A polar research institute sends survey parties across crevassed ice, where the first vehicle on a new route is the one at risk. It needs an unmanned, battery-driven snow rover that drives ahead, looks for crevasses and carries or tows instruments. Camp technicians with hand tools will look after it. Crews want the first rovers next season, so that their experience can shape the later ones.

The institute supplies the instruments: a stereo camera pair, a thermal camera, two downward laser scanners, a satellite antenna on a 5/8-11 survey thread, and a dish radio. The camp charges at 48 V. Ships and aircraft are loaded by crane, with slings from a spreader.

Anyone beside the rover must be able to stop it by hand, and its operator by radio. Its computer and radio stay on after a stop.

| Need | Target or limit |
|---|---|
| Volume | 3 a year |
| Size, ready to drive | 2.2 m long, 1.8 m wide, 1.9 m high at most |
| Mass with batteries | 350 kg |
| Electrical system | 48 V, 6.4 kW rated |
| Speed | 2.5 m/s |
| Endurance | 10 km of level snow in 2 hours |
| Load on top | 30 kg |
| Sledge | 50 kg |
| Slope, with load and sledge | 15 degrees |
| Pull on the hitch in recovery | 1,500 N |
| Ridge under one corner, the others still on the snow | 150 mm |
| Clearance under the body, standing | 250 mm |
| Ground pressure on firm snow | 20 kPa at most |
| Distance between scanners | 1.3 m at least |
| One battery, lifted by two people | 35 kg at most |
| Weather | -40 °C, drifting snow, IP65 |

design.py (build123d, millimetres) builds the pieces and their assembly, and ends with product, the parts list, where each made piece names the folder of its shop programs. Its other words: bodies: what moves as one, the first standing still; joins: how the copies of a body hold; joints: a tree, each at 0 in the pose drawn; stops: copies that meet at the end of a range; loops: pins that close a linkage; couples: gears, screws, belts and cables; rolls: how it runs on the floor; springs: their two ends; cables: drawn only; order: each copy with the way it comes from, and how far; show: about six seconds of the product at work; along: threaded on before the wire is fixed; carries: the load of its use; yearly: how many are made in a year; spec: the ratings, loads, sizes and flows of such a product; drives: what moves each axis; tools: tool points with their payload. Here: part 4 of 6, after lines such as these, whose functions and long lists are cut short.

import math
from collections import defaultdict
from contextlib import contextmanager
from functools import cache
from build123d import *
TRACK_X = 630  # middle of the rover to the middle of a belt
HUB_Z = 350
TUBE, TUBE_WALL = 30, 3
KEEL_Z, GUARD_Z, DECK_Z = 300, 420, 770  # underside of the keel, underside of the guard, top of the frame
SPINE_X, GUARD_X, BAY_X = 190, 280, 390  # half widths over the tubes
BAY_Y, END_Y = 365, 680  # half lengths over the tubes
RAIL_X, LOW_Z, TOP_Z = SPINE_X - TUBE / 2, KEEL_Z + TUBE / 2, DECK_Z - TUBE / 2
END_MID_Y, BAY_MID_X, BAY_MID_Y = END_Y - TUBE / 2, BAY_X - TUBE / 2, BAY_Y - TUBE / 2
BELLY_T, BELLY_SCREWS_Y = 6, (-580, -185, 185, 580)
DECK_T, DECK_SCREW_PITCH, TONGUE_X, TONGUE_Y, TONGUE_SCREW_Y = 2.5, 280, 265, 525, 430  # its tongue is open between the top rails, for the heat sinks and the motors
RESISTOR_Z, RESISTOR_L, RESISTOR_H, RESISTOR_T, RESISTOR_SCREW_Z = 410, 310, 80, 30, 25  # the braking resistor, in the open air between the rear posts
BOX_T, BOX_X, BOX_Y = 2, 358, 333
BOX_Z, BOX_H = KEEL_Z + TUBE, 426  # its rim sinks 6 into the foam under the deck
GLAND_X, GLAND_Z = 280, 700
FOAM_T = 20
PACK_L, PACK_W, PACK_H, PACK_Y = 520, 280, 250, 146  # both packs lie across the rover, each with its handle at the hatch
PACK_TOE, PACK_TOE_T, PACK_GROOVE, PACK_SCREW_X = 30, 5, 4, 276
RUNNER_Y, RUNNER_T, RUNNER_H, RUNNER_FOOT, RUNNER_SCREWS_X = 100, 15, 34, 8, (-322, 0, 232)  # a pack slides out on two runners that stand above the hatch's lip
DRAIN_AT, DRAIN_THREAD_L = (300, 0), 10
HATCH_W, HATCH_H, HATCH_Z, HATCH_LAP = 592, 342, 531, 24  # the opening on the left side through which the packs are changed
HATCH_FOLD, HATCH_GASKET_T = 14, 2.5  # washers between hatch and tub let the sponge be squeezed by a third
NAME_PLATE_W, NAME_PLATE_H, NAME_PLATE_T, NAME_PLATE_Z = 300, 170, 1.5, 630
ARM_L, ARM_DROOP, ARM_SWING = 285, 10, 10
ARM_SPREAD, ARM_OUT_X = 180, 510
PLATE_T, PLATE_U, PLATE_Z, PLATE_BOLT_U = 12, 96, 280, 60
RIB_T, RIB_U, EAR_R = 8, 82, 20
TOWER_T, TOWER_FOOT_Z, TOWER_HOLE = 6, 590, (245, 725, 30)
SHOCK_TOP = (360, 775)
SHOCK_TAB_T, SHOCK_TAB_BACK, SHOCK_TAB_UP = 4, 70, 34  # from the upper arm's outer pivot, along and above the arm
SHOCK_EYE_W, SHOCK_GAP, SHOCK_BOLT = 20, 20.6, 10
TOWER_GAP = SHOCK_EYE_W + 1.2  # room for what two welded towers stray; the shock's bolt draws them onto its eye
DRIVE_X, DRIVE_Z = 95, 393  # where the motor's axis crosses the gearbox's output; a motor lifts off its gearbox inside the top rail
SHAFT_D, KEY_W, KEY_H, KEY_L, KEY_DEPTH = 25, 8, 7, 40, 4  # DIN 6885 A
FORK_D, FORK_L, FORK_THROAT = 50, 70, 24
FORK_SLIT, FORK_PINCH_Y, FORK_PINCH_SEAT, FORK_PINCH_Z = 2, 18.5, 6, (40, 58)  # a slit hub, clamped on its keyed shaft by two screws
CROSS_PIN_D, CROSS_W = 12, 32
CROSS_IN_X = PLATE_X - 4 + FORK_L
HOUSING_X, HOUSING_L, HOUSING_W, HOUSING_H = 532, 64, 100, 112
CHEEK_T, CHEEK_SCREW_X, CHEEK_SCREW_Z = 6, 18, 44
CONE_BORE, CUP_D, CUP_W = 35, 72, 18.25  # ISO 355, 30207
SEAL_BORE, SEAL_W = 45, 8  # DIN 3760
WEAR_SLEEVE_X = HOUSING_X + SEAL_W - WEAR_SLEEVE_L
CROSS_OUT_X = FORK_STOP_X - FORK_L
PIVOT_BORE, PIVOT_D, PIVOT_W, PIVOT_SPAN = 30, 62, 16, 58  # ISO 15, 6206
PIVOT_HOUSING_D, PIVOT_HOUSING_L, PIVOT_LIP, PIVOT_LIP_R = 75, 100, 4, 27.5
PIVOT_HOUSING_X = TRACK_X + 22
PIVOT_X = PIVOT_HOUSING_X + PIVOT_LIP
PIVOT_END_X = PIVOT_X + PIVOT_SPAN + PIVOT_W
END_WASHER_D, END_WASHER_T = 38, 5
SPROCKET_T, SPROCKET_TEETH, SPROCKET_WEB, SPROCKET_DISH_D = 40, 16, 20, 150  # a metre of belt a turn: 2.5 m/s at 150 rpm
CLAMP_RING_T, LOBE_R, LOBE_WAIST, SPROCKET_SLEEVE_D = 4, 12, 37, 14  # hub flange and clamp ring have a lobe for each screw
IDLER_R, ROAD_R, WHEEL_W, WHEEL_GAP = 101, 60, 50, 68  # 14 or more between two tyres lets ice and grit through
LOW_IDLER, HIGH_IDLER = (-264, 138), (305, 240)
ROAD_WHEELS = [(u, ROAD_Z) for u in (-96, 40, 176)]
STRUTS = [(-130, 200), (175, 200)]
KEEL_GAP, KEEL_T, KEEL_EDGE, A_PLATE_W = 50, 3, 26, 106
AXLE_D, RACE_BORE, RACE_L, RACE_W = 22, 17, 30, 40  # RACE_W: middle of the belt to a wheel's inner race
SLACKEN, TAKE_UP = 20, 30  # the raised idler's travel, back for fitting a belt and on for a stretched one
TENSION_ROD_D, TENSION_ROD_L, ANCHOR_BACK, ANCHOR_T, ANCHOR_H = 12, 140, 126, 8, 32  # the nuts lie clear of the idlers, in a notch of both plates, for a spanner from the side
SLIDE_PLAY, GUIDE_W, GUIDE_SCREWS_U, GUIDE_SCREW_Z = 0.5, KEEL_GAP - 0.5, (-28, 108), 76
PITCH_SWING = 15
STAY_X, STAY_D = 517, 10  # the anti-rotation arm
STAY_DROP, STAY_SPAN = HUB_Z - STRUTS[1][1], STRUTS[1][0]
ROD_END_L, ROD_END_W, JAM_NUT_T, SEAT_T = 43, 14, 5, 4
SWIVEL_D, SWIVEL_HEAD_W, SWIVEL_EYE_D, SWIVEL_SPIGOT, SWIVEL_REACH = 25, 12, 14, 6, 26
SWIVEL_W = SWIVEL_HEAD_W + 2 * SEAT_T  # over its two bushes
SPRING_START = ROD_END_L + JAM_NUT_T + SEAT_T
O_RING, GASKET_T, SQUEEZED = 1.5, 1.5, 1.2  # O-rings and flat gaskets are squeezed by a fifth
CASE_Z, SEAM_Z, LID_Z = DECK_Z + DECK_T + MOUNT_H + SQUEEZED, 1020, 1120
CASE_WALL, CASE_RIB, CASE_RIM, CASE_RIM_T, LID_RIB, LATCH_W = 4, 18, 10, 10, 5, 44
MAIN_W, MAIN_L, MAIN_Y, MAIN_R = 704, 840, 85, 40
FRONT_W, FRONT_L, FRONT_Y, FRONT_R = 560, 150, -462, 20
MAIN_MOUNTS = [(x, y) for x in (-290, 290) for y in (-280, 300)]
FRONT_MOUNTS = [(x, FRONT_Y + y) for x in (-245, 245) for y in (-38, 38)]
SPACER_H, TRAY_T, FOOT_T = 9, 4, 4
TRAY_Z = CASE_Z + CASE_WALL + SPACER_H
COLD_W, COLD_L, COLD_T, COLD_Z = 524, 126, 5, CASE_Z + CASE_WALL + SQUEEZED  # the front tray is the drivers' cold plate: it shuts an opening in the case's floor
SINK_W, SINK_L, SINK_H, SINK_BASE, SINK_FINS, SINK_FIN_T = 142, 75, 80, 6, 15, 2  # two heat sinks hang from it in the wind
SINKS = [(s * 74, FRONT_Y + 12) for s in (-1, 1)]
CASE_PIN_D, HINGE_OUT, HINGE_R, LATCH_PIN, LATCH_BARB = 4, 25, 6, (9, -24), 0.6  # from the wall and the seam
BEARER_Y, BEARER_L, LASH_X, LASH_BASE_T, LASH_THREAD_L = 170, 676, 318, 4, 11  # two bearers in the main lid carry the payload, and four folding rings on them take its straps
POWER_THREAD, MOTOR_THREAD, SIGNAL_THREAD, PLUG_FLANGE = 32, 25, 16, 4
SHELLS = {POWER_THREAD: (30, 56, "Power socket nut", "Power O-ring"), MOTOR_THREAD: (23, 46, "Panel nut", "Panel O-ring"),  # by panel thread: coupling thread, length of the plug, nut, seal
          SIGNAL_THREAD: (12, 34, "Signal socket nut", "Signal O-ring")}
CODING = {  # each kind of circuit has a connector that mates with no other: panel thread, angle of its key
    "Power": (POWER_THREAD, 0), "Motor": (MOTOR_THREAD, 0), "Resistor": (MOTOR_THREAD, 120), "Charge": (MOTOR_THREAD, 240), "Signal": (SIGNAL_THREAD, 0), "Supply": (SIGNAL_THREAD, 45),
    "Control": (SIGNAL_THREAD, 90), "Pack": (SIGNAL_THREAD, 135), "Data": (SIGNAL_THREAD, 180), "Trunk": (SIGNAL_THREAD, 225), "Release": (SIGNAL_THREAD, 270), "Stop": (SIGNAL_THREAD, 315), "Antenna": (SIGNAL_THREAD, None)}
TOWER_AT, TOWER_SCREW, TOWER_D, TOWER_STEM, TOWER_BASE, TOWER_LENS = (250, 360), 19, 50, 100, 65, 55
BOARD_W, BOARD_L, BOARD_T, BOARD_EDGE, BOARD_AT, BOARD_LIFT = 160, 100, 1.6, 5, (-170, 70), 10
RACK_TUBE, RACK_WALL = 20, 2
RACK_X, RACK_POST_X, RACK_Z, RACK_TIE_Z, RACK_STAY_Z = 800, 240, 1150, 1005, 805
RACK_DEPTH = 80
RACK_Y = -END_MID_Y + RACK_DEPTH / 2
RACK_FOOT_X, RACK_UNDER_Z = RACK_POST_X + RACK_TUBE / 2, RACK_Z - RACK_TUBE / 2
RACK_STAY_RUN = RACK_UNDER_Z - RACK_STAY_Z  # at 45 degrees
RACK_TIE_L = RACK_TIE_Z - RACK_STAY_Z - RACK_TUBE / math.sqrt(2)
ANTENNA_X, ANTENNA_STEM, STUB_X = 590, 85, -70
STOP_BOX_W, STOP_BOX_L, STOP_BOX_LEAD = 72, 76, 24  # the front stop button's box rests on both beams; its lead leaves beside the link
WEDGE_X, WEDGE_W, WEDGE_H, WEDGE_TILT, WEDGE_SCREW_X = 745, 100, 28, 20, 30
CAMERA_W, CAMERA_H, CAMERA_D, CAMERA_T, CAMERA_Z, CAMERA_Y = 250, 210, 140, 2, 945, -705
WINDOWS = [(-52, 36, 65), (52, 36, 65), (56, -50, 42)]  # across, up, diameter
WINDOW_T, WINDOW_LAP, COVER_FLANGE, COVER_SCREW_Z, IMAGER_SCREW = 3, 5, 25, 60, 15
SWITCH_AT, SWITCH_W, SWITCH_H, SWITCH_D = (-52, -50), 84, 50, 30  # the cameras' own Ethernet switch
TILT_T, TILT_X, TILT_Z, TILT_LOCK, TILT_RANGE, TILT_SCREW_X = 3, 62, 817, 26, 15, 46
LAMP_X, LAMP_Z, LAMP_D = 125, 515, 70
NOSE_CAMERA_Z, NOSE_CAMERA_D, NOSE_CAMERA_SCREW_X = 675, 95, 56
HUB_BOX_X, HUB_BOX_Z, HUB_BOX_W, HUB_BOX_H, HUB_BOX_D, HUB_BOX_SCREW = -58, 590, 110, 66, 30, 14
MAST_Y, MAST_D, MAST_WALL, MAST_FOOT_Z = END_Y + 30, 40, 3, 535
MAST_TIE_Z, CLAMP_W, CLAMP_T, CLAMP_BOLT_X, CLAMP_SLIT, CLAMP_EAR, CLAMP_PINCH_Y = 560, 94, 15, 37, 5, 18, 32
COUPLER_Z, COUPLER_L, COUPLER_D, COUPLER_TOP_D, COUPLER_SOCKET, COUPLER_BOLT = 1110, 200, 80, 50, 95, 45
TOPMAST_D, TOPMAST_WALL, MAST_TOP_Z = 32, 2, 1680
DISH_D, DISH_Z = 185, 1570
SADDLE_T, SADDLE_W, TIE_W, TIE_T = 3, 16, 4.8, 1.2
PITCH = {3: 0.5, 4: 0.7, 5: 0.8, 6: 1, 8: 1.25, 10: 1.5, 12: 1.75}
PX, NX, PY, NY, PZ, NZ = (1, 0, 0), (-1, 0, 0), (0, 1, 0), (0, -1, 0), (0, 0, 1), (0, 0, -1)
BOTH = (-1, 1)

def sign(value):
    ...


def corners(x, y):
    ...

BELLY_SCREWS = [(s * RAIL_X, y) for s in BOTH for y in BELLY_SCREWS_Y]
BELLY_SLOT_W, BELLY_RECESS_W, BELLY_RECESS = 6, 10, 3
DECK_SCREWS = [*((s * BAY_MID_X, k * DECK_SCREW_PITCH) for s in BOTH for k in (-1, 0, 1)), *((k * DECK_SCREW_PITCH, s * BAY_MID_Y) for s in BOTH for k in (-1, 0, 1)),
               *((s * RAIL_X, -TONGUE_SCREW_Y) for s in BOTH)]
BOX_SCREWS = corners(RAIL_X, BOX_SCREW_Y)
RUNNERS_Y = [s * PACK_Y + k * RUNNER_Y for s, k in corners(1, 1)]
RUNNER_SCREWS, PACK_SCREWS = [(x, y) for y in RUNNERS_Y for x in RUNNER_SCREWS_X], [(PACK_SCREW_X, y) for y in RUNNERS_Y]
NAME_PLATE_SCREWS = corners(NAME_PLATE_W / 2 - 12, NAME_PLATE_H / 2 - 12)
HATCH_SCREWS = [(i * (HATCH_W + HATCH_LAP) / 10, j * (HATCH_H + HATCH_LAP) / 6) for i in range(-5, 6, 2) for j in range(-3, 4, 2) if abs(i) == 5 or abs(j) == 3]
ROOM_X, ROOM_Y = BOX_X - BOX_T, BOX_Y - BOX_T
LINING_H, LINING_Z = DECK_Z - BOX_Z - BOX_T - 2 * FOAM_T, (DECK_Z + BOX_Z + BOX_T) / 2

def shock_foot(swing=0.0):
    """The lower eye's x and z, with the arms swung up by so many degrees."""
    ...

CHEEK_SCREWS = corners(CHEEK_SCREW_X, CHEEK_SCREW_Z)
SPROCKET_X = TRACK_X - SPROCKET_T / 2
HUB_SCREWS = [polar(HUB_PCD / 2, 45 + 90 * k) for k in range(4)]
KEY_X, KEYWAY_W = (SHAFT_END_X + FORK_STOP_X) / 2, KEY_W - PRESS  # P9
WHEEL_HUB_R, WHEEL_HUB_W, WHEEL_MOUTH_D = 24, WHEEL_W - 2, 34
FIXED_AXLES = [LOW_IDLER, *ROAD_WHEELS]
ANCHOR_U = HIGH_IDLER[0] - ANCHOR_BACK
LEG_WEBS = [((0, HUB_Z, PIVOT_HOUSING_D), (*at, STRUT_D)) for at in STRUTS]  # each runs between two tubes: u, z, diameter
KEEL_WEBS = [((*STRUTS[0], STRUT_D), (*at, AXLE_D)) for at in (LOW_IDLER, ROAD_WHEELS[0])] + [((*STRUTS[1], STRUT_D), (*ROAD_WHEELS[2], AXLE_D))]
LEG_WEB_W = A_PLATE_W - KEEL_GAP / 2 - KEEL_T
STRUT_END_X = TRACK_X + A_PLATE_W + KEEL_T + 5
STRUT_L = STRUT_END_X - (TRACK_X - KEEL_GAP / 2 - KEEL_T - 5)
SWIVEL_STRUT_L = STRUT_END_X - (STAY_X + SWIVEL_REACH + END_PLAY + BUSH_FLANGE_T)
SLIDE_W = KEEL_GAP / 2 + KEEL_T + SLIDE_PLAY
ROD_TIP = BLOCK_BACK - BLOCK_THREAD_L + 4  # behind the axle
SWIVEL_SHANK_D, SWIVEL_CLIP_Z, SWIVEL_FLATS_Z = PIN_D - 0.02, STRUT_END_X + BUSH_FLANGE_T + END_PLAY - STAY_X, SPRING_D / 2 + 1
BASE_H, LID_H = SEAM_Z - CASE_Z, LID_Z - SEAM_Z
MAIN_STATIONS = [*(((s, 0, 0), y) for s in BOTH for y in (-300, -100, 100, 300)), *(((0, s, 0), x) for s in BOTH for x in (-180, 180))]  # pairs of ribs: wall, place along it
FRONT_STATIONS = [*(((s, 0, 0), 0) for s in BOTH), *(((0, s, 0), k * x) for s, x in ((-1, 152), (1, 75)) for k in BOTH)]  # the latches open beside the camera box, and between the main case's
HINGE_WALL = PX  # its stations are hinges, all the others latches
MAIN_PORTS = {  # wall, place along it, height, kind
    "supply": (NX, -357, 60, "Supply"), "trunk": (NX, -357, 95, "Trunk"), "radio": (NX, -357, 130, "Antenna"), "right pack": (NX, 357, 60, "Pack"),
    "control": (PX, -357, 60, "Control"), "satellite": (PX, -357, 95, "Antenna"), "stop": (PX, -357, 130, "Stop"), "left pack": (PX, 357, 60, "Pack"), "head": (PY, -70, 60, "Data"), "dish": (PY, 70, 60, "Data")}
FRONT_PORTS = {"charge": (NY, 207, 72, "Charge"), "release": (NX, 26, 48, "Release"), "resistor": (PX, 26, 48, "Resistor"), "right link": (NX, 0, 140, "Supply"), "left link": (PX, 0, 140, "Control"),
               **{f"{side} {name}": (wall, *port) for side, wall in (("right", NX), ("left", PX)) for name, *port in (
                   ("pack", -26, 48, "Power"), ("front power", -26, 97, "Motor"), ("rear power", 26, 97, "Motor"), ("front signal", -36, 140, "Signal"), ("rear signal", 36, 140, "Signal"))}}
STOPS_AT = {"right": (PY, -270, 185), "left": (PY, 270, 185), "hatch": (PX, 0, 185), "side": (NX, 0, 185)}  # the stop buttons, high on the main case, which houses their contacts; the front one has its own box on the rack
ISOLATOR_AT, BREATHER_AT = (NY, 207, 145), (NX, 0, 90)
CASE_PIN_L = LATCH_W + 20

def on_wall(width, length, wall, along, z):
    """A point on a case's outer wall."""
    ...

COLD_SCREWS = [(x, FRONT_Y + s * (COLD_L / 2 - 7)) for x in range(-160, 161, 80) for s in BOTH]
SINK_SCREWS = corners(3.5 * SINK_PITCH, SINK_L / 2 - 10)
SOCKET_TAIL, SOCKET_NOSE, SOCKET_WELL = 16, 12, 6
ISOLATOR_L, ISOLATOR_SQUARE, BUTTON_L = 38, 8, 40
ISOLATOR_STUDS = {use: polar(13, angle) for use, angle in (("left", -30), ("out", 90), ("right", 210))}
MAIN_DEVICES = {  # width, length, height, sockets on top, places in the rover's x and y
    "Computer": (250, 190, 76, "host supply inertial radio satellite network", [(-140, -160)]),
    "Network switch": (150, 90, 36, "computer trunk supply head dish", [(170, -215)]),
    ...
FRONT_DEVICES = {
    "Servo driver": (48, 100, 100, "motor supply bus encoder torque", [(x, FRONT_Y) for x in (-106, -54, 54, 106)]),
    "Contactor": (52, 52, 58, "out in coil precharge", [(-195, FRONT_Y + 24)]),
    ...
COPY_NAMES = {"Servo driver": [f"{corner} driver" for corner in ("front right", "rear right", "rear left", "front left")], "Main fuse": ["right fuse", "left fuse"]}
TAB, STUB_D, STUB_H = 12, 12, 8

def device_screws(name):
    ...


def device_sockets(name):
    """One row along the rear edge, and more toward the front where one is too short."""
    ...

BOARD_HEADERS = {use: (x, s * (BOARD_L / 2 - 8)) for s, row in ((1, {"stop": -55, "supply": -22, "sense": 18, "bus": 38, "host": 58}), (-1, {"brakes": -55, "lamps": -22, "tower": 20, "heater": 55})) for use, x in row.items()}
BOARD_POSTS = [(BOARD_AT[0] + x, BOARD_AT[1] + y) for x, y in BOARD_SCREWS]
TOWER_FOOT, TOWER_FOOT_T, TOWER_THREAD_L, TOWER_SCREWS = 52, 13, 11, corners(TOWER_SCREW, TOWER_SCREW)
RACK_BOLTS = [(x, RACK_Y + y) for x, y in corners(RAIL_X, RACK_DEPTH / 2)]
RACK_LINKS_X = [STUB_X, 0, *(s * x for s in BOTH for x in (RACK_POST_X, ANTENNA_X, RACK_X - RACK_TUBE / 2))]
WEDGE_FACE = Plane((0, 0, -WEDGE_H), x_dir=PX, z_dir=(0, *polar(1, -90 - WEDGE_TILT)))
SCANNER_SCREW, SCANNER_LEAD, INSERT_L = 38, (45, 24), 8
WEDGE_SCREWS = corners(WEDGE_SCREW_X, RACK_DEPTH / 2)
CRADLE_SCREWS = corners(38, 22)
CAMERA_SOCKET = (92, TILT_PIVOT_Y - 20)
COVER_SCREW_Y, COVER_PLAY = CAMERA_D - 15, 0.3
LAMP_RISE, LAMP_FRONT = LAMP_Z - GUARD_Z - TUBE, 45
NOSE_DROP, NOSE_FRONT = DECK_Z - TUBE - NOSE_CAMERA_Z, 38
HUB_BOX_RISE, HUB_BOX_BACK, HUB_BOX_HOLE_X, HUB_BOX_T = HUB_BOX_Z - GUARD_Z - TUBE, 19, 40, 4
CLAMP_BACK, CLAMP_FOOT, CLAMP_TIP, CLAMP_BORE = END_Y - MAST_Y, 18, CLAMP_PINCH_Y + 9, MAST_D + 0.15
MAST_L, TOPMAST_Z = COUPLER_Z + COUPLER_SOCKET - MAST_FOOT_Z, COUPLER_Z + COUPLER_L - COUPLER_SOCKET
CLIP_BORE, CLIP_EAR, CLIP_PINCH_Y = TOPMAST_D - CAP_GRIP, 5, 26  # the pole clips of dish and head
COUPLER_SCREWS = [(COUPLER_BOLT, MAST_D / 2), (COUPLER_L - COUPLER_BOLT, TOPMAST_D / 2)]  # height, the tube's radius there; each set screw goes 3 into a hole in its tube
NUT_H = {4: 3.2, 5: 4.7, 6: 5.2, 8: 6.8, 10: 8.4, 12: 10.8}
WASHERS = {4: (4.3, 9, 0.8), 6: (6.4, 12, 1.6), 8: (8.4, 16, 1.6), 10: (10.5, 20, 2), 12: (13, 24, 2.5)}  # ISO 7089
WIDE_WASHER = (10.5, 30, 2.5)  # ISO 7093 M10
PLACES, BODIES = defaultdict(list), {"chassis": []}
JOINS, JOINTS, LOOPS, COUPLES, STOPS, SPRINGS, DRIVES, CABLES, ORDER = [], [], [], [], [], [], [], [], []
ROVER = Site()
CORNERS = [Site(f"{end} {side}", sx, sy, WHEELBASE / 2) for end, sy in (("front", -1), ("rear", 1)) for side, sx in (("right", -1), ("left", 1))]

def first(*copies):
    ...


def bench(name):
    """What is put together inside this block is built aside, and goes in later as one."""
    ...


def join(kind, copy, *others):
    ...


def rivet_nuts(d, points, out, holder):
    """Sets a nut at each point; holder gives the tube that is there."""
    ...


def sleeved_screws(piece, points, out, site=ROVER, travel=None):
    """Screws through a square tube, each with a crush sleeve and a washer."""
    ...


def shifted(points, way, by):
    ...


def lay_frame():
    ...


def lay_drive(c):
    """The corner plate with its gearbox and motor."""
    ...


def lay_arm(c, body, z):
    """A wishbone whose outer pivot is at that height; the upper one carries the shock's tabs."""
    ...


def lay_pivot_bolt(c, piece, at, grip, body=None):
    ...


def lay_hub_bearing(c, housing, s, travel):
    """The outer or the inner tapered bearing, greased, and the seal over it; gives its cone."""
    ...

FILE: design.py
def lay_upright(c):
    on_axis = lambda x: (x, 0, HUB_Z)
    middle = Vector(HOUSING_X + HOUSING_L / 2, 0, HUB_Z)
    with bench(c.body("upright")) as group:
        housing = first(c.put("Axle housing", on_axis(HOUSING_X), "upright", x=NZ, z=PX))
        for s in BOTH:
            join("snap", c.fit("Cup circlip", on_axis(middle.X + s * (HOUSING_L / 2 - SEAL_W - CUP_W)), (s, 0, 0), 35, "upright", z=(-s, 0, 0)), housing)
        outer_cone = lay_hub_bearing(c, housing, 1, 30)
        shaft = join("press", c.fit("Hub shaft", on_axis(0), PX, 115, "hub", x=PZ, z=PX), outer_cone)  # a tube through the housing's open end backs the cone's own ring
        join("press", shaft, lay_hub_bearing(c, housing, -1, 90))  # the shaft stands on its flange for this
        c.fit("Wear sleeve", on_axis(WEAR_SLEEVE_X), NX, 60, "hub", z=PX)
        c.fit("Hub nut", on_axis(WEAR_SLEEVE_X), NX, 50, "hub", z=NX)
        join("press", c.fit("Key", (KEY_X, 0, HUB_Z + SHAFT_D / 2 - KEY_DEPTH), PZ, 10, "hub"), shaft)
        for s in BOTH:
            c.fit("Cheek", middle + Vector(0, s * (HOUSING_W + CHEEK_T) / 2, 0), (0, s, 0), 10, "upright", x=PX, y=PZ)
            c.screws("Cap screw M8x20", [middle + Vector(x, s * (HOUSING_W / 2 + CHEEK_T), z) for x, z in CHEEK_SCREWS], (0, s, 0), "upright")
        sprocket = c.fit("Sprocket", on_axis(SPROCKET_X), PX, 130, "hub", x=PZ, z=PX)
        join("press", sprocket, *c.screws("Sprocket sleeve", [(SPROCKET_X, u, HUB_Z + z) for u, z in HUB_SCREWS], PX, "hub"))
        c.fit("Clamp ring", on_axis(SPROCKET_X + SPROCKET_WEB), PX, 110, "hub", x=PZ, z=PX)
        c.screws("Cap screw M10x35", [(SPROCKET_X + SPROCKET_WEB + CLAMP_RING_T, u, HUB_Z + z) for u, z in HUB_SCREWS], PX, "hub")
    return group, shaft, sprocket


def lay_suspension(c, output):
    """Half shaft, wishbones, upright and shock, on the corner plate."""
    near, far = Vector(CROSS_IN_X, 0, DRIVE_Z), Vector(CROSS_OUT_X, 0, HUB_Z)
    run = (far - near).normalized()
    across = Vector(-run.Z, 0, run.X)
    inner_fork, *_, outer_fork = c.step(PX, 60, c.put("Cardan fork", near, "output", x=PZ, z=NX), c.put("Cardan cross", near, "inner cross", x=across, z=run), c.put("Cardan sleeve", near, "sleeve", x=across, z=run),
                                        c.put("Cardan spline", far, "spline", x=across, z=-run), c.put("Cardan cross", far, "outer cross", x=across, z=run), c.put("Cardan fork", far, "hub", x=PZ, z=PX))
    upright, shaft, sprocket = lay_upright(c)
    c.step(PX, 60, upright)
    for fork, body, keyed in ((inner_fork, "output", output), (outer_fork, "hub", shaft)):
        place = PLACES["Cardan fork"][int(fork.rpartition("-")[2]) - 1]
        c.screws("Cap screw M6x20", [c.local((place * Pos(-FORK_PINCH_SEAT, FORK_PINCH_Y, z)).position) for z in FORK_PINCH_Z], NZ, body, travel=45)
        join("clamp", fork, keyed)
    pivots = {}
    for body, s in (("lower arm", -1), ("upper arm", 1)):
        arm, inner, outer = lay_arm(c, body, HUB_Z + s * ARM_SPREAD / 2)
        c.step((0, 0, s), 60 if s < 0 else 50, arm)
        lay_pivot_bolt(c, "Hex bolt M10x200", inner, 2 * (RIB_U + RIB_T))
        lay_pivot_bolt(c, "Hex bolt M10x130", outer, HOUSING_W + 2 * CHEEK_T, "upright")
        pivots[body] = inner, outer
    top, foot = Vector(SHOCK_TOP[0], 0, SHOCK_TOP[1]), Vector(shock_foot()[0], 0, shock_foot()[1])
    down = (foot - top).normalized()
    out = Vector(-down.Z, 0, down.X)
    shock = c.step(out + Vector(0, 0, 0.3), 40, c.put("Shock body", top, "shock body", x=out, z=down), c.put("Shock rod", foot, "shock rod", x=out, z=-down))
    for body, at, half in ((None, top, TOWER_GAP / 2 + TOWER_T), ("upper arm", foot, SHOCK_GAP / 2 + SHOCK_TAB_T)):
        c.screws("Cap screw M10x45", [at + Vector(0, half, 0)], PY, body)
        c.screws("Lock nut M10", [at - Vector(0, half, 0)], NY, body)
    rising = (0, -c.side, 0)
    swing = c.joint("suspension", "hinge", None, "lower arm", pivots["lower arm"][0], rising, range=[-ARM_SWING, ARM_SWING], holds_by=list(shock))
    STOPS.extend({"joint": swing, "at": s * ARM_SWING, "between": list(shock)} for s in BOTH)
    c.joint("lower pivot", "hinge", "lower arm", "upright", pivots["lower arm"][1], rising)
    c.joint("upper arm", "hinge", None, "upper arm", pivots["upper arm"][0], rising)
    c.loop("upper arm", "upright", pivots["upper arm"][1], rising)
    c.joint("shock eye", "hinge", None, "shock body", top, rising)
    c.joint("shock stroke", "slide", "shock body", "shock rod", foot, c.way(-down))
    c.loop("shock rod", "upper arm", foot, rising)
    c.joint("inner cross", "hinge", "output", "inner cross", near, rising)
    c.joint("sleeve", "hinge", "inner cross", "sleeve", near, c.way(across))
    c.joint("slip", "slide", "sleeve", "spline", far, c.way(run))
    c.joint("outer cross", "hinge", "spline", "outer cross", far, c.way(across))
    c.joint("hub", "hinge", "upright", "hub", (TRACK_X, 0, HUB_Z), PX)
    for s in BOTH:
        c.loop("outer cross", "hub", far + Vector(0, s * (CROSS_W + FORK_D) / 4, 0), rising)
    return shaft, sprocket


def lay_wheels(c, s):
    """The five wheels on the inner or the outer side of the keel."""
    wheels = []
    for k, (u, z) in enumerate([*FIXED_AXLES, HIGH_IDLER]):
        piece, carrier = "Road wheel" if (u, z) in ROAD_WHEELS else "Idler", "tensioner" if (u, z) == HIGH_IDLER else "track frame"
        name, out = f"{'outer' if s > 0 else 'inner'} wheel {k + 1}", (s, 0, 0)
        if carrier == "tensioner":
            c.fit("Slide collar", (TRACK_X + s * SLIDE_W, u, z), out, 45, carrier, z=out)
        wheel, _ = c.step(out, 90, c.put(piece, (TRACK_X + s * WHEEL_GAP / 2, u, z), name, z=out), c.put(piece + " race", (TRACK_X + s * RACE_W, u, z), carrier, z=out))
        c.screws("Flange bolt M10x20", [(TRACK_X + s * (RACE_W + RACE_L), u, z)], out, carrier)
        join("press", c.fit("Wheel cap", (TRACK_X + s * (WHEEL_GAP / 2 + WHEEL_HUB_W), u, z), out, 10, name, z=out), wheel)
        wheels.append((c.joint(name, "hinge", carrier, name, (TRACK_X + s * (RACE_W + RACE_L / 2), u, z), PX), wheel))
    return wheels


def lay_web(c, piece, ends, x, way, plate, tubes):
    """A web, welded to that plate and to the tube at each of its ends."""
    (*a, a_d), (*b, b_d) = ends
    start, run = Vector(x, *a), Vector(x, *b) - Vector(x, *a)
    middle = start + run.normalized() * (run.length + (a_d - b_d) / 2) / 2
    return join("weld", c.fit(piece, middle, way, 90, "track frame", x=run, y=PX), plate, tubes[tuple(a)], tubes[tuple(b)])

def lay_track(c, shaft, sprocket):
    frame, flat, on_axis = "track frame", dict(x=PY, y=PZ), lambda x: (x, 0, HUB_Z)
    keel_w, (idler_u, idler_z) = (KEEL_GAP + KEEL_T) / 2, HIGH_IDLER
    with bench(c.body(frame)) as unit:
        main = first(c.put("Main plate", (TRACK_X + keel_w, 0, 0), frame, **flat))
        housing = join("weld", c.fit("Pivot housing", on_axis(PIVOT_HOUSING_X), PX, 20, frame, z=PX), main)
        struts = [join("weld", c.fit(piece, (STRUT_END_X, *at), PX, 130, frame, z=NX), main) for piece, at in zip(("Strut", "Swivel strut"), STRUTS)]
        axles = [join("weld", c.fit("Axle", (TRACK_X, *at), NX, 110, frame, z=PX), main) for at in FIXED_AXLES]
        anchor = join("weld", c.fit("Tension anchor", (TRACK_X, ANCHOR_U, idler_z), NX, 10, frame, x=PX, z=NY), main)
        tubes = dict(zip([(0, HUB_Z), *STRUTS, *FIXED_AXLES], [housing, *struts, *axles]))
        keel_webs = [lay_web(c, piece, ends, TRACK_X, NX, main, tubes) for piece, ends in zip(("Idler web", "Heel web", "Toe web"), KEEL_WEBS)]
        leg_webs = [lay_web(c, piece, ends, TRACK_X + A_PLATE_W - LEG_WEB_W / 2, PX, main, tubes) for piece, ends in zip(("Short leg web", "Long leg web"), LEG_WEBS)]
        keel = join("weld", c.fit("Keel plate", (TRACK_X - keel_w, 0, 0), NX, 80, frame, **flat), anchor, *struts, *axles, *keel_webs)
        join("weld", c.fit("A plate", (TRACK_X + A_PLATE_W + KEEL_T / 2, 0, 0), PX, 30, frame, **flat), housing, *struts, *leg_webs)
        for s, x in ((1, STRUT_END_X), (-1, STRUT_END_X - SWIVEL_STRUT_L)):
            join("press", c.fit("Pivot bush", (x, *STRUTS[1]), (s, 0, 0), 25, frame, z=(-s, 0, 0)), struts[1])
        for s, x in ((1, STRUT_END_X), (-1, STRUT_END_X - STRUT_L)):
            join("press", c.fit("Strut cap", (x, *STRUTS[0]), (s, 0, 0), 15, frame, z=(s, 0, 0)), struts[0])
        rings = []
        for k in range(2):
            at = on_axis(PIVOT_X + k * PIVOT_SPAN)
            _, inner = c.step(PX, 105, c.put("Pivot outer ring", at, frame, z=PX), c.put("Pivot inner ring", at, "hub", z=PX))
            rings.append(inner)
            if not k:
                c.fit("Outer spacer", on_axis(PIVOT_X + PIVOT_W), PX, 90, frame, z=PX)
                c.fit("Pivot spacer", on_axis(PIVOT_X + PIVOT_W), PX, 90, "hub", z=PX)
        join("snap", c.fit("Pivot circlip", on_axis(PIVOT_END_X + 0.1), PX, 30, frame, z=PX), housing)
        c.fit("Belt guide", (TRACK_X, 0, 0), NZ, 50, frame, **flat)
        for s in BOTH:
            c.screws("Button screw M6x20", [(TRACK_X + s * (KEEL_GAP / 2 + KEEL_T), u, GUIDE_SCREW_Z) for u in GUIDE_SCREWS_U], (s, 0, 0), frame)
        with bench(c.body("tensioner")) as tensioner:
            first(c.put("Tension block", (TRACK_X, idler_u, idler_z), "tensioner", x=PY, z=PX))
            c.fit("Tension rod", (TRACK_X, idler_u - ROD_TIP, idler_z), NY, 25, "tensioner", z=PY)
            jam_nut = c.fit("Thin nut M12", (TRACK_X, ANCHOR_U + NUT_H[12], idler_z), NY, 55, "jam nut", x=PZ, z=PY)
            nut = c.fit("Nut M12", (TRACK_X, ANCHOR_U, idler_z), NY, 45, "tension nut", x=PZ, z=PY)
        c.step(PY, 210, tensioner)
        axle = c.fit("Sliding axle", (TRACK_X, idler_u, idler_z), PX, 110, "tensioner", x=PY, z=PX)
        wheels = lay_wheels(c, -1)
    c.step(PX, 220, unit)
    join("press", shaft, *rings)  # the end screw draws both on through the inner spacer
    c.fit("End washer", on_axis(PIVOT_END_X), PX, 30, "hub", z=PX)
    c.screws("Cap screw M12x30", [on_axis(PIVOT_END_X + END_WASHER_T)], PX, "hub")
    join("press", c.fit("Hub cap", on_axis(PIVOT_HOUSING_X + PIVOT_HOUSING_L), PX, 20, frame, z=PX), housing)
    belt = c.fit("Belt", (TRACK_X, 0, 0), PX, 300, frame, **flat)
    wheels += lay_wheels(c, 1)
    for joint, wheel in wheels:
        COUPLES.append({"follows": joint, "drive": c.body("hub"), "between": [wheel, sprocket], "belt": belt})
    backed_off, turned = {}, 360 * SLACKEN / PITCH[TENSION_ROD_D]
    for name, pair in (("jam nut", [jam_nut, nut]), ("tension nut", [nut, anchor])):
        joint = c.joint(name, "screw", "tensioner", name, (TRACK_X, ANCHOR_U, idler_z), c.way(PY), pitch=PITCH[TENSION_ROD_D], range=[0, turned], holds_by=pair, **({"after": dict(backed_off)} if backed_off else {}))
        backed_off[joint] = turned
    slide = c.joint("tension", "slide", frame, "tensioner", (TRACK_X, idler_u, idler_z), c.way(PY), range=[-SLACKEN, TAKE_UP], after=backed_off, holds_by=[nut, anchor])
    STOPS.extend({"joint": slide, "at": at, "between": [axle, keel]} for at in (-SLACKEN, TAKE_UP))
    return wheels[-3]


def lay_stay(c):
    """The sprung arm that limits the track unit's pitch."""
    z, rod_body = HUB_Z - STAY_DROP, "stay"
    on_rod = lambda u: (STAY_X, u, z)
    with bench(c.body(rod_body)) as group:
        first(c.put("Rod end", on_rod(0), rod_body, y=PX, z=PY), c.put("Rod end ball", on_rod(0), "upright", z=PX))
        with bench(c.body("stay rod")) as threaded:
            first(c.put("Stay rod", on_rod(0), rod_body, z=PY))
            c.fit("Thin nut M10", on_rod(ROD_END_L), NY, 30, rod_body, z=PY)
        c.step(PY, 25, threaded)
        seats = [c.fit("Spring seat", on_rod(SPRING_START - SEAT_T), PY, 270, rod_body, z=PY)]
        springs = [c.fit("Stay spring", on_rod(SPRING_START), PY, 270, rod_body, z=PY)]
        with bench(c.body("swivel")) as swivel:
            head = first(c.put("Swivel", on_rod(STAY_SPAN), "swivel", x=PY, z=PX))
            bushes = [join("press", c.fit("Swivel bush", on_rod(STAY_SPAN + s * SWIVEL_HEAD_W / 2), (0, s, 0), 12, "swivel", z=(0, s, 0)), head) for s in BOTH]
        c.step(PY, 175, swivel)
        springs.append(c.fit("Stay spring", on_rod(STAY_SPAN + SWIVEL_W / 2), PY, 140, rod_body, z=PY))
        far = 2 * STAY_SPAN - SPRING_START
        seats.append(c.fit("Spring seat", on_rod(far + SEAT_T), PY, 100, rod_body, z=NY))
        c.screws("Lock nut M10", [on_rod(far + SEAT_T)], PY, rod_body)
    c.fit("Stay spacer", (HOUSING_X, 0, z), NX, 10, "upright", z=NX)
    c.step(NX, 235, group)
    c.screws("Cap screw M10x45", [(STAY_X - ROD_END_W / 2, 0, z)], NX, "upright")
    c.screws("Wide washer M10", [(STAY_X + SWIVEL_CLIP_Z, STAY_SPAN, z)], PX, "swivel")
    c.screws("Flange bolt M10x20", [(STAY_X + SWIVEL_CLIP_Z + WIDE_WASHER[2], STAY_SPAN, z)], PX, "swivel")
    nose_up = (c.end, 0, 0)
    pitch = c.joint("pitch", "hinge", "upright", "track frame", (TRACK_X, 0, HUB_Z), nose_up, range=[-PITCH_SWING, PITCH_SWING], holds_by="load")  # the ground tips it, the springs bring it back
    c.joint("stay eye", "hinge", "upright", rod_body, on_rod(0), nose_up)
    c.joint("stay slide", "slide", rod_body, "swivel", on_rod(STAY_SPAN), c.way(PY))
    c.loop("swivel", "track frame", on_rod(STAY_SPAN), nose_up)
    for s, seat, bush, spring, u in zip(BOTH, seats, bushes, springs, (SPRING_START, far)):
        STOPS.append({"joint": pitch, "at": s * PITCH_SWING, "between": [bush, seat]})
        SPRINGS.append({"copy": spring, "from": [c.body(rod_body), list(c.point(on_rod(u)))], "to": [c.body("swivel"), list(c.point(on_rod(STAY_SPAN + s * SWIVEL_W / 2)))]})


def lay_corner(c):
    with bench(c.body("corner")) as module:
        output = lay_drive(c)
        shaft, sprocket = lay_suspension(c, output)
        road_wheel = lay_track(c, shaft, sprocket)
        lay_stay(c)
        for z in (LOW_Z, TOP_Z):
            c.fit("Corner shim", (SPINE_X, 0, z), NX, 15, y=PZ, z=PX)
    c.step(PX, 260, module)
    for z in (LOW_Z, TOP_Z):
        sleeved_screws("Cap screw M8x45", [(SPINE_X - TUBE, s * PLATE_BOLT_U, z) for s in BOTH], NX, c, travel=RAIL_X if z == LOW_Z else None)
    return list(road_wheel)


def lay_port(at, out, kind, wall, body=None, travel=20, extra=0):
    """A socket through a wall, with its nut; gives the point and the way at which a lead leaves it inside."""
    (*_, nut, seal), out = SHELLS[CODING[kind][0]], Vector(out)
    ROVER.fit(seal, at + out * SQUEEZED / 2, out, 10 + extra, body, z=out)
    ROVER.fit(kind + " socket", at, out, 25 + extra, body, z=out)
    ROVER.fit(nut, at - out * wall, -out, travel, body, z=-out)
    return at - out * SOCKET_TAIL, -out


def lay_breather(at, out, wall):
    ROVER.fit("Signal O-ring", at + out * SQUEEZED / 2, out, 10, z=out)
    ROVER.fit("Drain plug", at, out, 20, z=out)
    ROVER.fit("Signal socket nut", at - out * wall, -out, 45, z=-out)  # it comes down past the stop button over it


def lay_plug(at, out, kind, body=None, travel=15):
    """Gives the point and the way at which its lead leaves it."""
    out = Vector(out)
    ROVER.fit(kind + " plug", at + out * PLUG_FLANGE, out, travel, body, z=out)
    return at + out * (PLUG_FLANGE + SHELLS[CODING[kind][0]][1]), out


INSIDE, OUTSIDE = {}, {}  # the point and the way at which a lead leaves each terminal
WALL_PORTS = {f"{side} bay {use}": (Vector(s * GLAND_X, e * BOX_Y, GLAND_Z), (0, e, 0), kind) for side, s in (("right", -1), ("left", 1)) for use, e, kind in (("power", -1, "Power"), ("signal", 1, "Pack"))}


def lay_battery_bay():
    fit, screws = ROVER.fit, ROVER.screws
    floor, plate_holes = BOX_Z + BOX_T, [(-BOX_X, y, NAME_PLATE_Z + z) for y, z in NAME_PLATE_SCREWS]
    hatch_holes = [(BOX_X, y, HATCH_Z + z) for y, z in HATCH_SCREWS]
    with bench("battery box") as box:
        tub = first(ROVER.put("Battery tub", (0, 0, BOX_Z)))
        for piece, e in (("Battery front wall", -1), ("Battery rear wall", 1)):
            join("weld", fit(piece, (0, e * (BOX_Y - BOX_T / 2), BOX_Z), (0, e, 0), 20, x=PX, y=PZ), tub)
        join("press", tub, *screws("Clinch nut M6", [(x, y, BOX_Z) for x, y in RUNNER_SCREWS + PACK_SCREWS], NZ), *screws("Clinch nut M5", shifted(plate_holes, PX, BOX_T), PX),
             *screws("Clinch nut M5", shifted(hatch_holes, NX, BOX_T), NX))
    ROVER.step(PZ, 450, box)
    screws("Button screw M5x16", [(x, y, floor) for x, y in BOX_SCREWS], PZ, travel=445)
    fit("Name plate", (-BOX_X, 0, NAME_PLATE_Z), NX, 50, x=PY, z=NX)
    screws("Button screw M5x8", shifted(plate_holes, NX, NAME_PLATE_T), NX, travel=45)
    for name, (at, out, kind) in WALL_PORTS.items():
        INSIDE[name] = lay_port(at, out, kind, BOX_T, extra=30)
        OUTSIDE[name] = lay_plug(at, out, kind, travel=40)
    lay_breather(Vector(*DRAIN_AT, BOX_Z), Vector(NZ), BOX_T)
    join("glue", tub, fit("Floor lining", (0, 0, floor), PZ, 100))
    join("glue", tub, fit("Side lining", (FOAM_T - ROOM_X, 0, LINING_Z), PX, 30, y=PZ, z=NX))
    for e, wall in zip(BOTH, ("Battery front wall-1", "Battery rear wall-1")):
        join("glue", wall, fit("End lining", (0, e * (ROOM_Y - FOAM_T), LINING_Z), (0, -e, 0), 30, y=PZ, z=(0, e, 0)))
    for y in RUNNERS_Y:
        fit("Pack runner", (0, y, floor), PZ, 100, x=PX, y=PZ)
    feet = [(x, y, floor + RUNNER_FOOT) for x, y in RUNNER_SCREWS]
    screws("Washer M6", feet, PZ, travel=100)
    screws("Cap screw M6x20", shifted(feet, PZ, WASHERS[6][2]), PZ, travel=100)
    with bench("deck") as deck:
        sheet = join("press", first(ROVER.put("Deck", (0, 0, DECK_Z))), *screws("Clinch nut M6", [(x, y, DECK_Z) for x, y in MAIN_MOUNTS + FRONT_MOUNTS], NZ))
        join("glue", sheet, fit("Top lining", (0, 0, DECK_Z - FOAM_T), NZ, 30))
    ROVER.step(PZ, 40, deck)
    saddles = corners(DECK_SCREW_PITCH, BAY_MID_Y)
    for x, y in saddles:
        fit("Cable saddle", (0, y, DECK_Z + DECK_T), PZ, 20, x=(sign(x), 0, 0), z=PZ)
    screws("Button screw M5x16", [(x, y, DECK_Z + DECK_T + SADDLE_T * ((x, y) in saddles)) for x, y in DECK_SCREWS], PZ)
    for s in BOTH:
        fit("Battery pack", (0, s * PACK_Y, floor + RUNNER_H), PX, 700)
    screws("Cap screw M6x45", [(x, y, floor + RUNNER_H + PACK_TOE_T) for x, y in PACK_SCREWS], PZ)
    gap = WASHERS[6][2]
    with bench("hatch") as hatch:
        sheet = first(ROVER.put("Hatch", (BOX_X + gap, 0, HATCH_Z), y=PX, z=PZ))
        join("glue", sheet, fit("Hatch lining", (BOX_X + gap - FOAM_T, 0, HATCH_Z), NX, 10, x=PY, z=PX), fit("Hatch gasket", (BOX_X + (gap - HATCH_GASKET_T) / 2, 0, HATCH_Z), NX, 30, x=PY, z=PX),
             *screws("Washer M6", shifted(hatch_holes, PX, gap), NX))
    ROVER.step(PX, 60, hatch)
    screws("Button screw M5x8", shifted(hatch_holes, PX, gap + BOX_T), PX, travel=45)
    fit("Belly plate", (0, 0, KEEL_Z), NZ, 30, x=PX, z=NZ)
    screws("Button screw M5x16", [(x, y, KEEL_Z - BELLY_T + BELLY_RECESS) for x, y in BELLY_SCREWS], NZ)


def lay_devices(devices, top):
    """Units on a tray whose upper face is at that height."""
    for piece, (_, _, height, _, places) in devices.items():
        for name, (x, y) in zip(COPY_NAMES.get(piece, [piece.lower()]), places):
            ROVER.fit(piece, (x, y, top), PZ, 110)
            ROVER.screws("Cap screw M4x8", [(x + dx, y + dy, top + FOOT_T) for dx, dy in device_screws(piece)], PZ, travel=110)
            for use, (dx, dy) in device_sockets(piece).items():
                INSIDE[f"{name} {use}"] = Vector(x + dx, y + dy, top + height + STUB_H), Vector(PZ)


def lay_mounts(mounts):
    ROVER.screws("Case mount", [(x, y, DECK_Z + DECK_T) for x, y in mounts], PZ)
    ROVER.screws("Mount gasket", [(x, y, CASE_Z - (SQUEEZED + GASKET_T) / 2) for x, y in mounts], PZ)


def lay_sockets(on_case, ports, prefix=""):
    for port, (wall, along, z, kind) in ports.items():
        INSIDE[prefix + port] = lay_port(on_case(wall, along, z), wall, kind, CASE_WALL, travel=14)


def close_case(base, lid_group, lid, on_case, stations, ports, prefix=""):
    ROVER.step(PZ, 30, lid_group)
    for wall, along in stations:
        seam, (out, up) = on_case(wall, along, BASE_H), (HINGE_OUT, 0) if wall == HINGE_WALL else LATCH_PIN
        if wall != HINGE_WALL:
            join("snap", ROVER.fit("Latch", seam, wall, 12, x=wall, z=PZ), lid)
        way = Vector(0, 1, 0) if wall[0] else Vector(sign(along), 0, 0)
        join("press", ROVER.fit("Case pin", seam + Vector(wall) * out + Vector(0, 0, up), way, CASE_PIN_L + 2, z=way), base)
    for port, (wall, along, z, kind) in ports.items():
        if kind in ("Charge", "Release"):
            ROVER.fit(kind + " cap", on_case(wall, along, z) + Vector(wall) * PLUG_FLANGE, wall, 15, z=wall)
        else:
            OUTSIDE[prefix + port] = lay_plug(on_case(wall, along, z), wall, kind)


def lay_lid(name, middle):
    lid = first(ROVER.put(name + " lid", (0, middle, LID_Z), x=PX, z=NZ))
    join("press", ROVER.fit(name + " seal", (0, middle, LID_Z), NZ, 10, x=PX, z=NZ), lid)
    return lid


def lay_front_case():
    """The power case, on four rubber mounts; its units and heat sinks go on the cold plate with heat paste."""
    fit, screws, top = ROVER.fit, ROVER.screws, COLD_Z + COLD_T
    on_case = lambda wall, along, z: on_wall(FRONT_W, FRONT_L, wall, along, z) + Vector(0, FRONT_Y, CASE_Z)
    with bench("Front tray") as tray:
        first(ROVER.put("Front tray", (0, 0, COLD_Z)))
        lay_devices(FRONT_DEVICES, top)
        for x, y in SINKS:
            fit("Heat sink", (x, y, COLD_Z), NZ, 20, x=PX, z=NZ)
            screws("Cap screw M4x10", [(x + dx, y + dy, COLD_Z - SINK_BASE) for dx, dy in SINK_SCREWS], NZ, travel=SINK_H + 10)
    with bench("Front case") as case:
        base = first(ROVER.put("Front case", (0, FRONT_Y, CASE_Z)))
        fit("Tray gasket", (0, 0, COLD_Z - (SQUEEZED + GASKET_T) / 2), PZ, 240)
        ROVER.step(PZ, 320, tray)
        under = [(x, y, CASE_Z) for x, y in COLD_SCREWS]
        screws("Washer M4", under, NZ)
        screws("Cap screw M4x10", shifted(under, NZ, WASHERS[4][2]), NZ)
    lay_mounts(FRONT_MOUNTS)
    ROVER.step(PZ, 100, case)
    screws("Cap screw M6x20", [(x, y, top) for x, y in FRONT_MOUNTS], PZ, travel=240)
    lay_sockets(on_case, FRONT_PORTS)
    at = on_case(*ISOLATOR_AT)
    fit("Panel O-ring", at + Vector(0, CASE_WALL + SQUEEZED / 2, 0), PY, 10, z=NY)
    isolator = fit("Isolator", at + Vector(0, CASE_WALL, 0), PY, 30, x=PX, z=NY)
    fit("Switch nut", at, NY, 25, z=NY)
    join("press", fit("Isolator knob", at - Vector(0, 13 - CASE_WALL, 0), NY, 15, x=PX, z=NY), isolator)
    for use, (x, z) in ISOLATOR_STUDS.items():
        INSIDE["isolator " + use] = at + Vector(x, CASE_WALL + ISOLATOR_L, z), Vector(PY)
    with bench("Front lid") as lid_group:
        lid = lay_lid("Front", FRONT_Y)
    close_case(base, lid_group, lid, on_case, FRONT_STATIONS, FRONT_PORTS)


def lay_main_case():
    """The computer's case, on four rubber mounts."""
    fit, screws, top = ROVER.fit, ROVER.screws, TRAY_Z + TRAY_T
    on_case = lambda wall, along, z: on_wall(MAIN_W, MAIN_L, wall, along, z) + Vector(0, MAIN_Y, CASE_Z)
    with bench("Main tray") as tray:
        first(ROVER.put("Main tray", (0, 0, TRAY_Z)))
        lay_devices(MAIN_DEVICES, top)
        screws("Board post", [(x, y, top) for x, y in BOARD_POSTS], PZ)
        fit("Controller board", (*BOARD_AT, top + BOARD_LIFT), PZ, 100)
        screws("Cap screw M3x6", [(x, y, top + BOARD_LIFT + BOARD_T) for x, y in BOARD_POSTS], PZ)
        for use, (x, y) in BOARD_HEADERS.items():
            INSIDE["board " + use] = Vector(BOARD_AT[0] + x, BOARD_AT[1] + y, top + BOARD_LIFT + BOARD_T), Vector(PZ)
    lay_mounts(MAIN_MOUNTS)
    base = fit("Main case", (0, MAIN_Y, CASE_Z), PZ, 250)
    screws("Tray spacer", [(x, y, CASE_Z + CASE_WALL) for x, y in MAIN_MOUNTS], PZ, travel=240)
    ROVER.step(PZ, 240, tray)
    screws("Cap screw M6x25", [(x, y, top) for x, y in MAIN_MOUNTS], PZ, travel=240)
    lay_sockets(on_case, MAIN_PORTS, "main ")
    for name, (wall, along, z) in STOPS_AT.items():
        at, out = on_case(wall, along, z), Vector(wall)
        fit("Panel O-ring", at + out * SQUEEZED / 2, out, 10, z=out)
        fit("Stop button", at, out, 50, z=out)
        fit("Switch nut", at - out * CASE_WALL, -out, 45, z=-out)
        INSIDE[name + " button"] = at - out * BUTTON_L, -out
    lay_breather(on_case(*BREATHER_AT), Vector(NX), CASE_WALL)
    with bench("Main lid") as lid_group:
        lid = lay_lid("Main", MAIN_Y)
        fit("Tower gasket", (*TOWER_AT, LID_Z + (SQUEEZED - GASKET_T) / 2), PZ, 10)
        lenses = [ROVER.put(piece, (*TOWER_AT, LID_Z + TOWER_STEM + TOWER_BASE + k * TOWER_LENS)) for k, piece in enumerate(("Green lens", "Amber lens", "Red lens"))]
        tiers = ROVER.step(PZ, 20, ROVER.put("Tower stem", (*TOWER_AT, LID_Z)), *lenses)
        for below, above in zip(tiers, lenses):
            join("press", above, below)  # the tiers lock on each other by a bayonet
        screws("Cap screw M4x14", [(TOWER_AT[0] + x, TOWER_AT[1] + y, LID_Z - CASE_WALL) for x, y in TOWER_SCREWS], NZ, travel=110)
        for y in (MAIN_Y - BEARER_Y, MAIN_Y + BEARER_Y):
            fit("Lid bearer", (0, y, LID_Z - CASE_WALL - RACK_TUBE / 2), NZ, 100)
            for s in BOTH:
                fit("Mount gasket", (s * LASH_X, y, LID_Z + (SQUEEZED - GASKET_T) / 2), PZ, 10)
                fit("Lashing ring", (s * LASH_X, y, LID_Z), PZ, 15, x=(-s, 0, 0), z=PZ)
            sleeved_screws("Cap screw M6x35", [(s * LASH_X, y, LID_Z - CASE_WALL - RACK_TUBE) for s in BOTH], NZ, travel=100)
    close_case(base, lid_group, lid, on_case, MAIN_STATIONS, MAIN_PORTS, "main ")


def lay_front_bay():
    fit, screws, put = ROVER.fit, ROVER.screws, ROVER.put
    y, sill = -END_MID_Y, GUARD_Z + TUBE
    fit("Hub bracket", (HUB_BOX_X, y, sill), NY, 50)
    screws("Button screw M5x16", [(HUB_BOX_X + s * HUB_BOX_SCREW, y, sill + HUB_BOX_T) for s in BOTH], PZ)
    fit("Sensor hub", (HUB_BOX_X, y + HUB_BOX_BACK - HUB_BOX_T, HUB_BOX_Z), NY, 50)
    screws("Cap screw M4x10", [(HUB_BOX_X + s * HUB_BOX_HOLE_X, y + HUB_BOX_BACK, HUB_BOX_Z) for s in BOTH], PY)
    ROVER.step(NY, 50, put("Nose camera", (0, y, DECK_Z - TUBE)), put("Nose camera lens", (0, y - NOSE_FRONT, NOSE_CAMERA_Z), z=NY))
    screws("Button screw M5x16", [(s * NOSE_CAMERA_SCREW_X, y, DECK_Z - TUBE - 4) for s in BOTH], NZ)
    for s in BOTH:
        ROVER.step(NY, 50, put("Lamp body", (s * LAMP_X, y, sill)), put("Lamp lens", (s * LAMP_X, y - LAMP_FRONT, LAMP_Z), z=NY))
        sleeved_screws("Cap screw M8x45", [(s * LAMP_X, y, GUARD_Z)], NZ)


def lay_rack():
    fit, screws, put, step = ROVER.fit, ROVER.screws, ROVER.put, ROVER.step
    foot_z, top, links, trusses = DECK_Z + RACK_TUBE / 2, RACK_Z + RACK_TUBE / 2, [], []
    with bench("rack") as rack:
        for e in BOTH:
            y = RACK_Y + e * RACK_DEPTH / 2
            with bench("front truss" if e < 0 else "rear truss") as truss:
                foot = first(put("Rack foot", (0, y, foot_z)))
                posts = [join("weld", fit("Rack post", (s * RACK_POST_X, y, (foot_z + RACK_Z) / 2), PZ, 20, x=PZ, z=(s, 0, 0)), foot) for s in BOTH]
                beam = join("weld", fit("Rack beam", (0, y, RACK_Z), PZ, 20), *posts)
                for s, post in zip(BOTH, posts):
                    tie = join("weld", fit("Rack tie", (s * (RACK_FOOT_X + RACK_TIE_L / 2), y, RACK_TIE_Z), (0, e, 0), 30, x=(s, 0, 0), z=PZ), post)
                    join("weld", fit("Rack stay", (s * (RACK_FOOT_X + RACK_STAY_RUN / 2), y, RACK_STAY_Z + RACK_STAY_RUN / 2), (0, e, 0), 30, x=(s, 0, 1), z=(s, 0, -1)), post, beam, tie)
            step((0, e, 0), 30, truss)
            if e < 0:
                links = [fit("Rack link", (x, RACK_Y, z), PY, 20, x=PY, z=PZ) for x, z in [*((x, RACK_Z) for x in RACK_LINKS_X), *((s * RACK_POST_X, foot_z) for s in BOTH)]]
            join("weld", beam, *links[:-2])
            join("weld", foot, *links[-2:])
            trusses.append((y, beam, foot))
        for y, beam, foot in trusses:
            for s in BOTH:
                for tube, x, z in ((beam, RACK_X, RACK_Z), (foot, RACK_FOOT_X, foot_z)):
                    join("press", fit("Rack cap", (s * x, y, z), (s, 0, 0), 12, x=PY, z=(s, 0, 0)), tube)
            rivet_nuts(5, [(s * TILT_SCREW_X, y, DECK_Z + RACK_TUBE) for s in BOTH], PZ, lambda *_: foot)
        for s in BOTH:
            middle = Vector(s * WEDGE_X, RACK_Y, RACK_UNDER_Z)
            face, down = middle + WEDGE_FACE.origin, WEDGE_FACE.z_dir
            under = [face + WEDGE_FACE.y_dir * k * SCANNER_SCREW for k in BOTH]
            with bench("right scanner" if s < 0 else "left scanner") as scanner:
                join("press", first(put("Scanner wedge", middle)), *screws("Insert M4x8", [middle + Vector(p) for p in WEDGE_SCREWS], PZ), *screws("Insert M4x8", under, down))
                step(down, 20, put("Scanner body", face, x=(-s, 0, 0), z=down), put("Scanner dome", face + down * 48, z=down))
                screws("Cap screw M4x10", shifted(under, down, 4), down)
            step(NZ, 30, scanner)
            screws("Cap screw M4x25", [middle + Vector(*p, RACK_TUBE) for p in WEDGE_SCREWS], PZ)
        for piece, x in (("Antenna post", ANTENNA_X), ("Top camera", 0), ("Stub antenna", STUB_X)):
            fit(piece, (x, RACK_Y, top), PZ, 20)
            sleeved_screws("Cap screw M6x30", [(x, RACK_Y, RACK_UNDER_Z)], NZ)
        fit("Satellite antenna", (ANTENNA_X, RACK_Y, top + ANTENNA_STEM), PZ, 25)
        step(PZ, 20, put("Stop box", (RACK_POST_X, RACK_Y, top)), put("Stop box button", (RACK_POST_X, RACK_Y - STOP_BOX_L / 2, top + STOP_BOX_W / 2), z=NY))
        sleeved_screws("Cap screw M6x30", [(RACK_POST_X, RACK_Y, RACK_UNDER_Z)], NZ, travel=180)  # in between the posts from below the scanners
        for piece in ("Right tilt bracket", "Left tilt bracket"):
            fit(piece, (0, RACK_Y, DECK_Z + RACK_TUBE), NY, 120)
        screws("Button screw M5x16", [(x, RACK_Y + y, DECK_Z + RACK_TUBE + TILT_T) for x, y in corners(TILT_SCREW_X, RACK_DEPTH / 2)], PZ)
    step(PZ, 40, rack)
    sleeved_screws("Cap screw M6x35", [(x, y, DECK_Z + RACK_TUBE) for x, y in RACK_BOLTS], PZ)


def lay_camera_box():
    fit, screws, put, body = ROVER.fit, ROVER.screws, ROVER.put, "camera"
    face, under, back, side = Vector(0, CAMERA_Y, CAMERA_Z), CAMERA_Z - CAMERA_H / 2, CAMERA_Y + CAMERA_D, TILT_X - TILT_T
    cradle_holes = [(x, RACK_Y + y, under) for x, y in CRADLE_SCREWS]
    socket_at = Vector(CAMERA_SOCKET[0], CAMERA_Y + CAMERA_SOCKET[1], under)
    with bench("camera cover") as cover_group:
        cover = first(put("Camera cover", (0, back, CAMERA_Z), body))
        for s in BOTH:
            join("press", cover, *screws("Clinch nut M5", [face + Vector(s * (CAMERA_W / 2 - 2 * CAMERA_T), COVER_SCREW_Y, k * COVER_SCREW_Z) for k in BOTH], (-s, 0, 0), body, travel=5))
        for (x, z, *_), piece in zip((*WINDOWS, SWITCH_AT), ("Stereo camera", "Stereo camera", "Thermal camera", "Camera switch")):
            fit(piece, (x, back - CAMERA_T, CAMERA_Z + z), NY, 30, body, x=PX, z=NY)
            screws("Button screw M4x8", [(x + s * IMAGER_SCREW, back, CAMERA_Z + z) for s in BOTH], PY, body)
    with bench("camera cradle") as cradle_group:
        cradle = first(put("Tilt cradle", (0, RACK_Y, under), body))
        for s in BOTH:
            join("press", cradle, *screws("Clinch nut M6", [(s * (side - TILT_T), RACK_Y + y, TILT_Z) for y in (0, TILT_LOCK)], (-s, 0, 0), body, travel=10))
    with bench("camera box") as box:
        shell = first(put("Camera shell", face, body))
        join("press", shell, *screws("Clinch nut M5", shifted(cradle_holes, PZ, CAMERA_T), PZ, body))
        for (x, z, _), piece in zip(WINDOWS, ("Large window", "Large window", "Small window")):
            join("glue", fit(piece, face + Vector(x, CAMERA_T, z), PY, 150, body, z=PY), shell)
        INSIDE["camera"] = lay_port(socket_at, NZ, "Trunk", CAMERA_T, body)
        OUTSIDE["camera"] = lay_plug(socket_at, NZ, "Trunk", body)
        ROVER.step(NZ, 20, cradle_group)
        screws("Button screw M5x8", shifted(cradle_holes, NZ, TILT_T), NZ, body, travel=45)
        ROVER.step(PY, 145, cover_group)
        for s in BOTH:
            screws("Button screw M5x8", [face + Vector(s * CAMERA_W / 2, COVER_SCREW_Y, k * COVER_SCREW_Z) for k in BOTH], (s, 0, 0), body)
    ROVER.step(NY, 170, box)
    for s in BOTH:
        _, lock = screws("Cap screw M6x12", [(s * TILT_X, RACK_Y + y, TILT_Z) for y in (0, TILT_LOCK)], (s, 0, 0), body, travel=60)
    tilt = ROVER.joint("camera tilt", "hinge", None, body, (0, RACK_Y, TILT_Z), PX, range=[0, TILT_RANGE], holds_by=[lock, "Left tilt bracket-1"])
    STOPS.extend({"joint": tilt, "at": at, "between": [lock, "Left tilt bracket-1"]} for at in (0, TILT_RANGE))

def lay_rear():
    fit, screws, put = ROVER.fit, ROVER.screws, ROVER.put
    fit("Braking resistor", (0, END_Y - TUBE, RESISTOR_Z), NY, 20, x=PX, z=NY)
    screws("Button screw M5x16", [(x, END_Y - TUBE - 3, RESISTOR_Z + z) for x, z in corners(RAIL_X, RESISTOR_SCREW_Z)], NY, travel=50)
    with bench("mast") as mast_group:
        mast = first(put("Mast", (0, MAST_Y, MAST_FOOT_Z)))
        fit("Mast coupler", (0, MAST_Y, COUPLER_Z), PZ, 100)
        topmast = fit("Topmast", (0, MAST_Y, TOPMAST_Z), PZ, 100)
        join("press", fit("Mast grommet", (0, MAST_Y, MAST_FOOT_Z), NZ, 15), mast)
        screws("Set screw M6x16", [(0, MAST_Y + r + 13, COUPLER_Z + z) for z, r in COUPLER_SCREWS], PY, travel=25)
        join("clamp", fit("Dish radio", (0, MAST_Y, DISH_Z), PZ, 140), topmast)
        head, _ = ROVER.step(PZ, 35, put("Mast head", (0, MAST_Y, MAST_TOP_Z)), put("Mast camera", (38, MAST_Y, MAST_TOP_Z + 5)))
        join("clamp", head, topmast)
        pinches = [(0, MAST_Y - CLIP_PINCH_Y, DISH_Z), (0, MAST_Y + CLIP_PINCH_Y, MAST_TOP_Z - 15)]
        screws("Cap screw M4x16", shifted(pinches, PX, CLIP_EAR), PX)
        screws("Lock nut M4", shifted(pinches, NX, CLIP_EAR), NX)
    levels = (MAST_TIE_Z, TOP_Z)
    for z in levels:
        join("clamp", mast, fit("Mast clamp", (0, MAST_Y, z), PY, 40))
        screws("Cap screw M6x35", [(s * CLAMP_BOLT_X, END_Y + CLAMP_FOOT, z) for s in BOTH], PY)
    ROVER.step(PZ, 260, mast_group)
    screws("Cap screw M6x35", [(CLAMP_EAR, MAST_Y + CLAMP_PINCH_Y, z) for z in levels], PX)


lay_frame()
lay_front_bay()
lay_rear()
ROAD_WHEEL_JOINTS = [lay_corner(c) for c in CORNERS]
lay_rack()
lay_battery_bay()
lay_front_case()
lay_main_case()
lay_camera_box()


# ================================================================ wiring: cold-flexible cable
# Each lead is drawn as one round cable with its return and screen. The battery leads are pairs of single cores, 35 mm2 a pack and 70 mm2 after the isolator
BLACK, ORANGE, GREY, CREAM = "black rubber", "#c8561e rubber", "#8a8d90 rubber", "#c9c98a rubber"
BEND = 3.3  # diameters


def lead(d, finish, start, corners_on_the_way, end, body="chassis"):
    """A cable from one terminal to another in straight runs with round corners; it starts on that body."""
    points = [Vector(p) for p in (start[0], *corners_on_the_way, end[0])]
    through = [(points[0], Vector(start[1]))]
    for before, at, after in zip(points, points[1:], points[2:]):
        come, go = (at - before).normalized(), (after - at).normalized()
        reach = BEND * d * math.tan(math.radians(come.get_angle(go)) / 2)
        through += [(at - come * reach, come), (at + go * reach, go)]
    through.append((points[-1], -Vector(end[1])))
    through = [b for a, b in zip([None, *through], through) if a is None or (b[0] - a[0]).length > 0.5]
    last = len(through) if isinstance(body, list) else 1
    CABLES.append({"d": d, "finish": finish, "through": [[(body[0] if isinstance(body, list) else body) if k < last else "chassis", list(p), list(way)] for k, (p, way) in enumerate(through)]})


def hop(d, finish, a, b, z, aside=0):
    """A lead inside a case: up from each terminal, and across at that height, bowed aside along y if need be. The lower a socket in a wall, the further in its lead rises."""
    sides = []
    for at, way in (INSIDE[a], INSIDE[b]):
        foot = at if way.Z else at + way * (BEND * d + 2 + 0.2 * max(SEAM_Z - 95 - at.Z, 0))
        sides.append([foot, (foot.X, foot.Y, z)][bool(way.Z):])
    bow = [(Vector(sides[0][-1]) + Vector(sides[1][-1])) / 2 + Vector(0, aside, 0)] if aside else []
    lead(d, finish, INSIDE[a], sides[0] + bow + sides[1][::-1], INSIDE[b])


def tie(piece, tube, at, toward, along):
    copy = ROVER.put(piece, at, x=toward, z=along)
    ORDER.append({"put": [join("tie", copy, tube)], "in_place": "tied"})
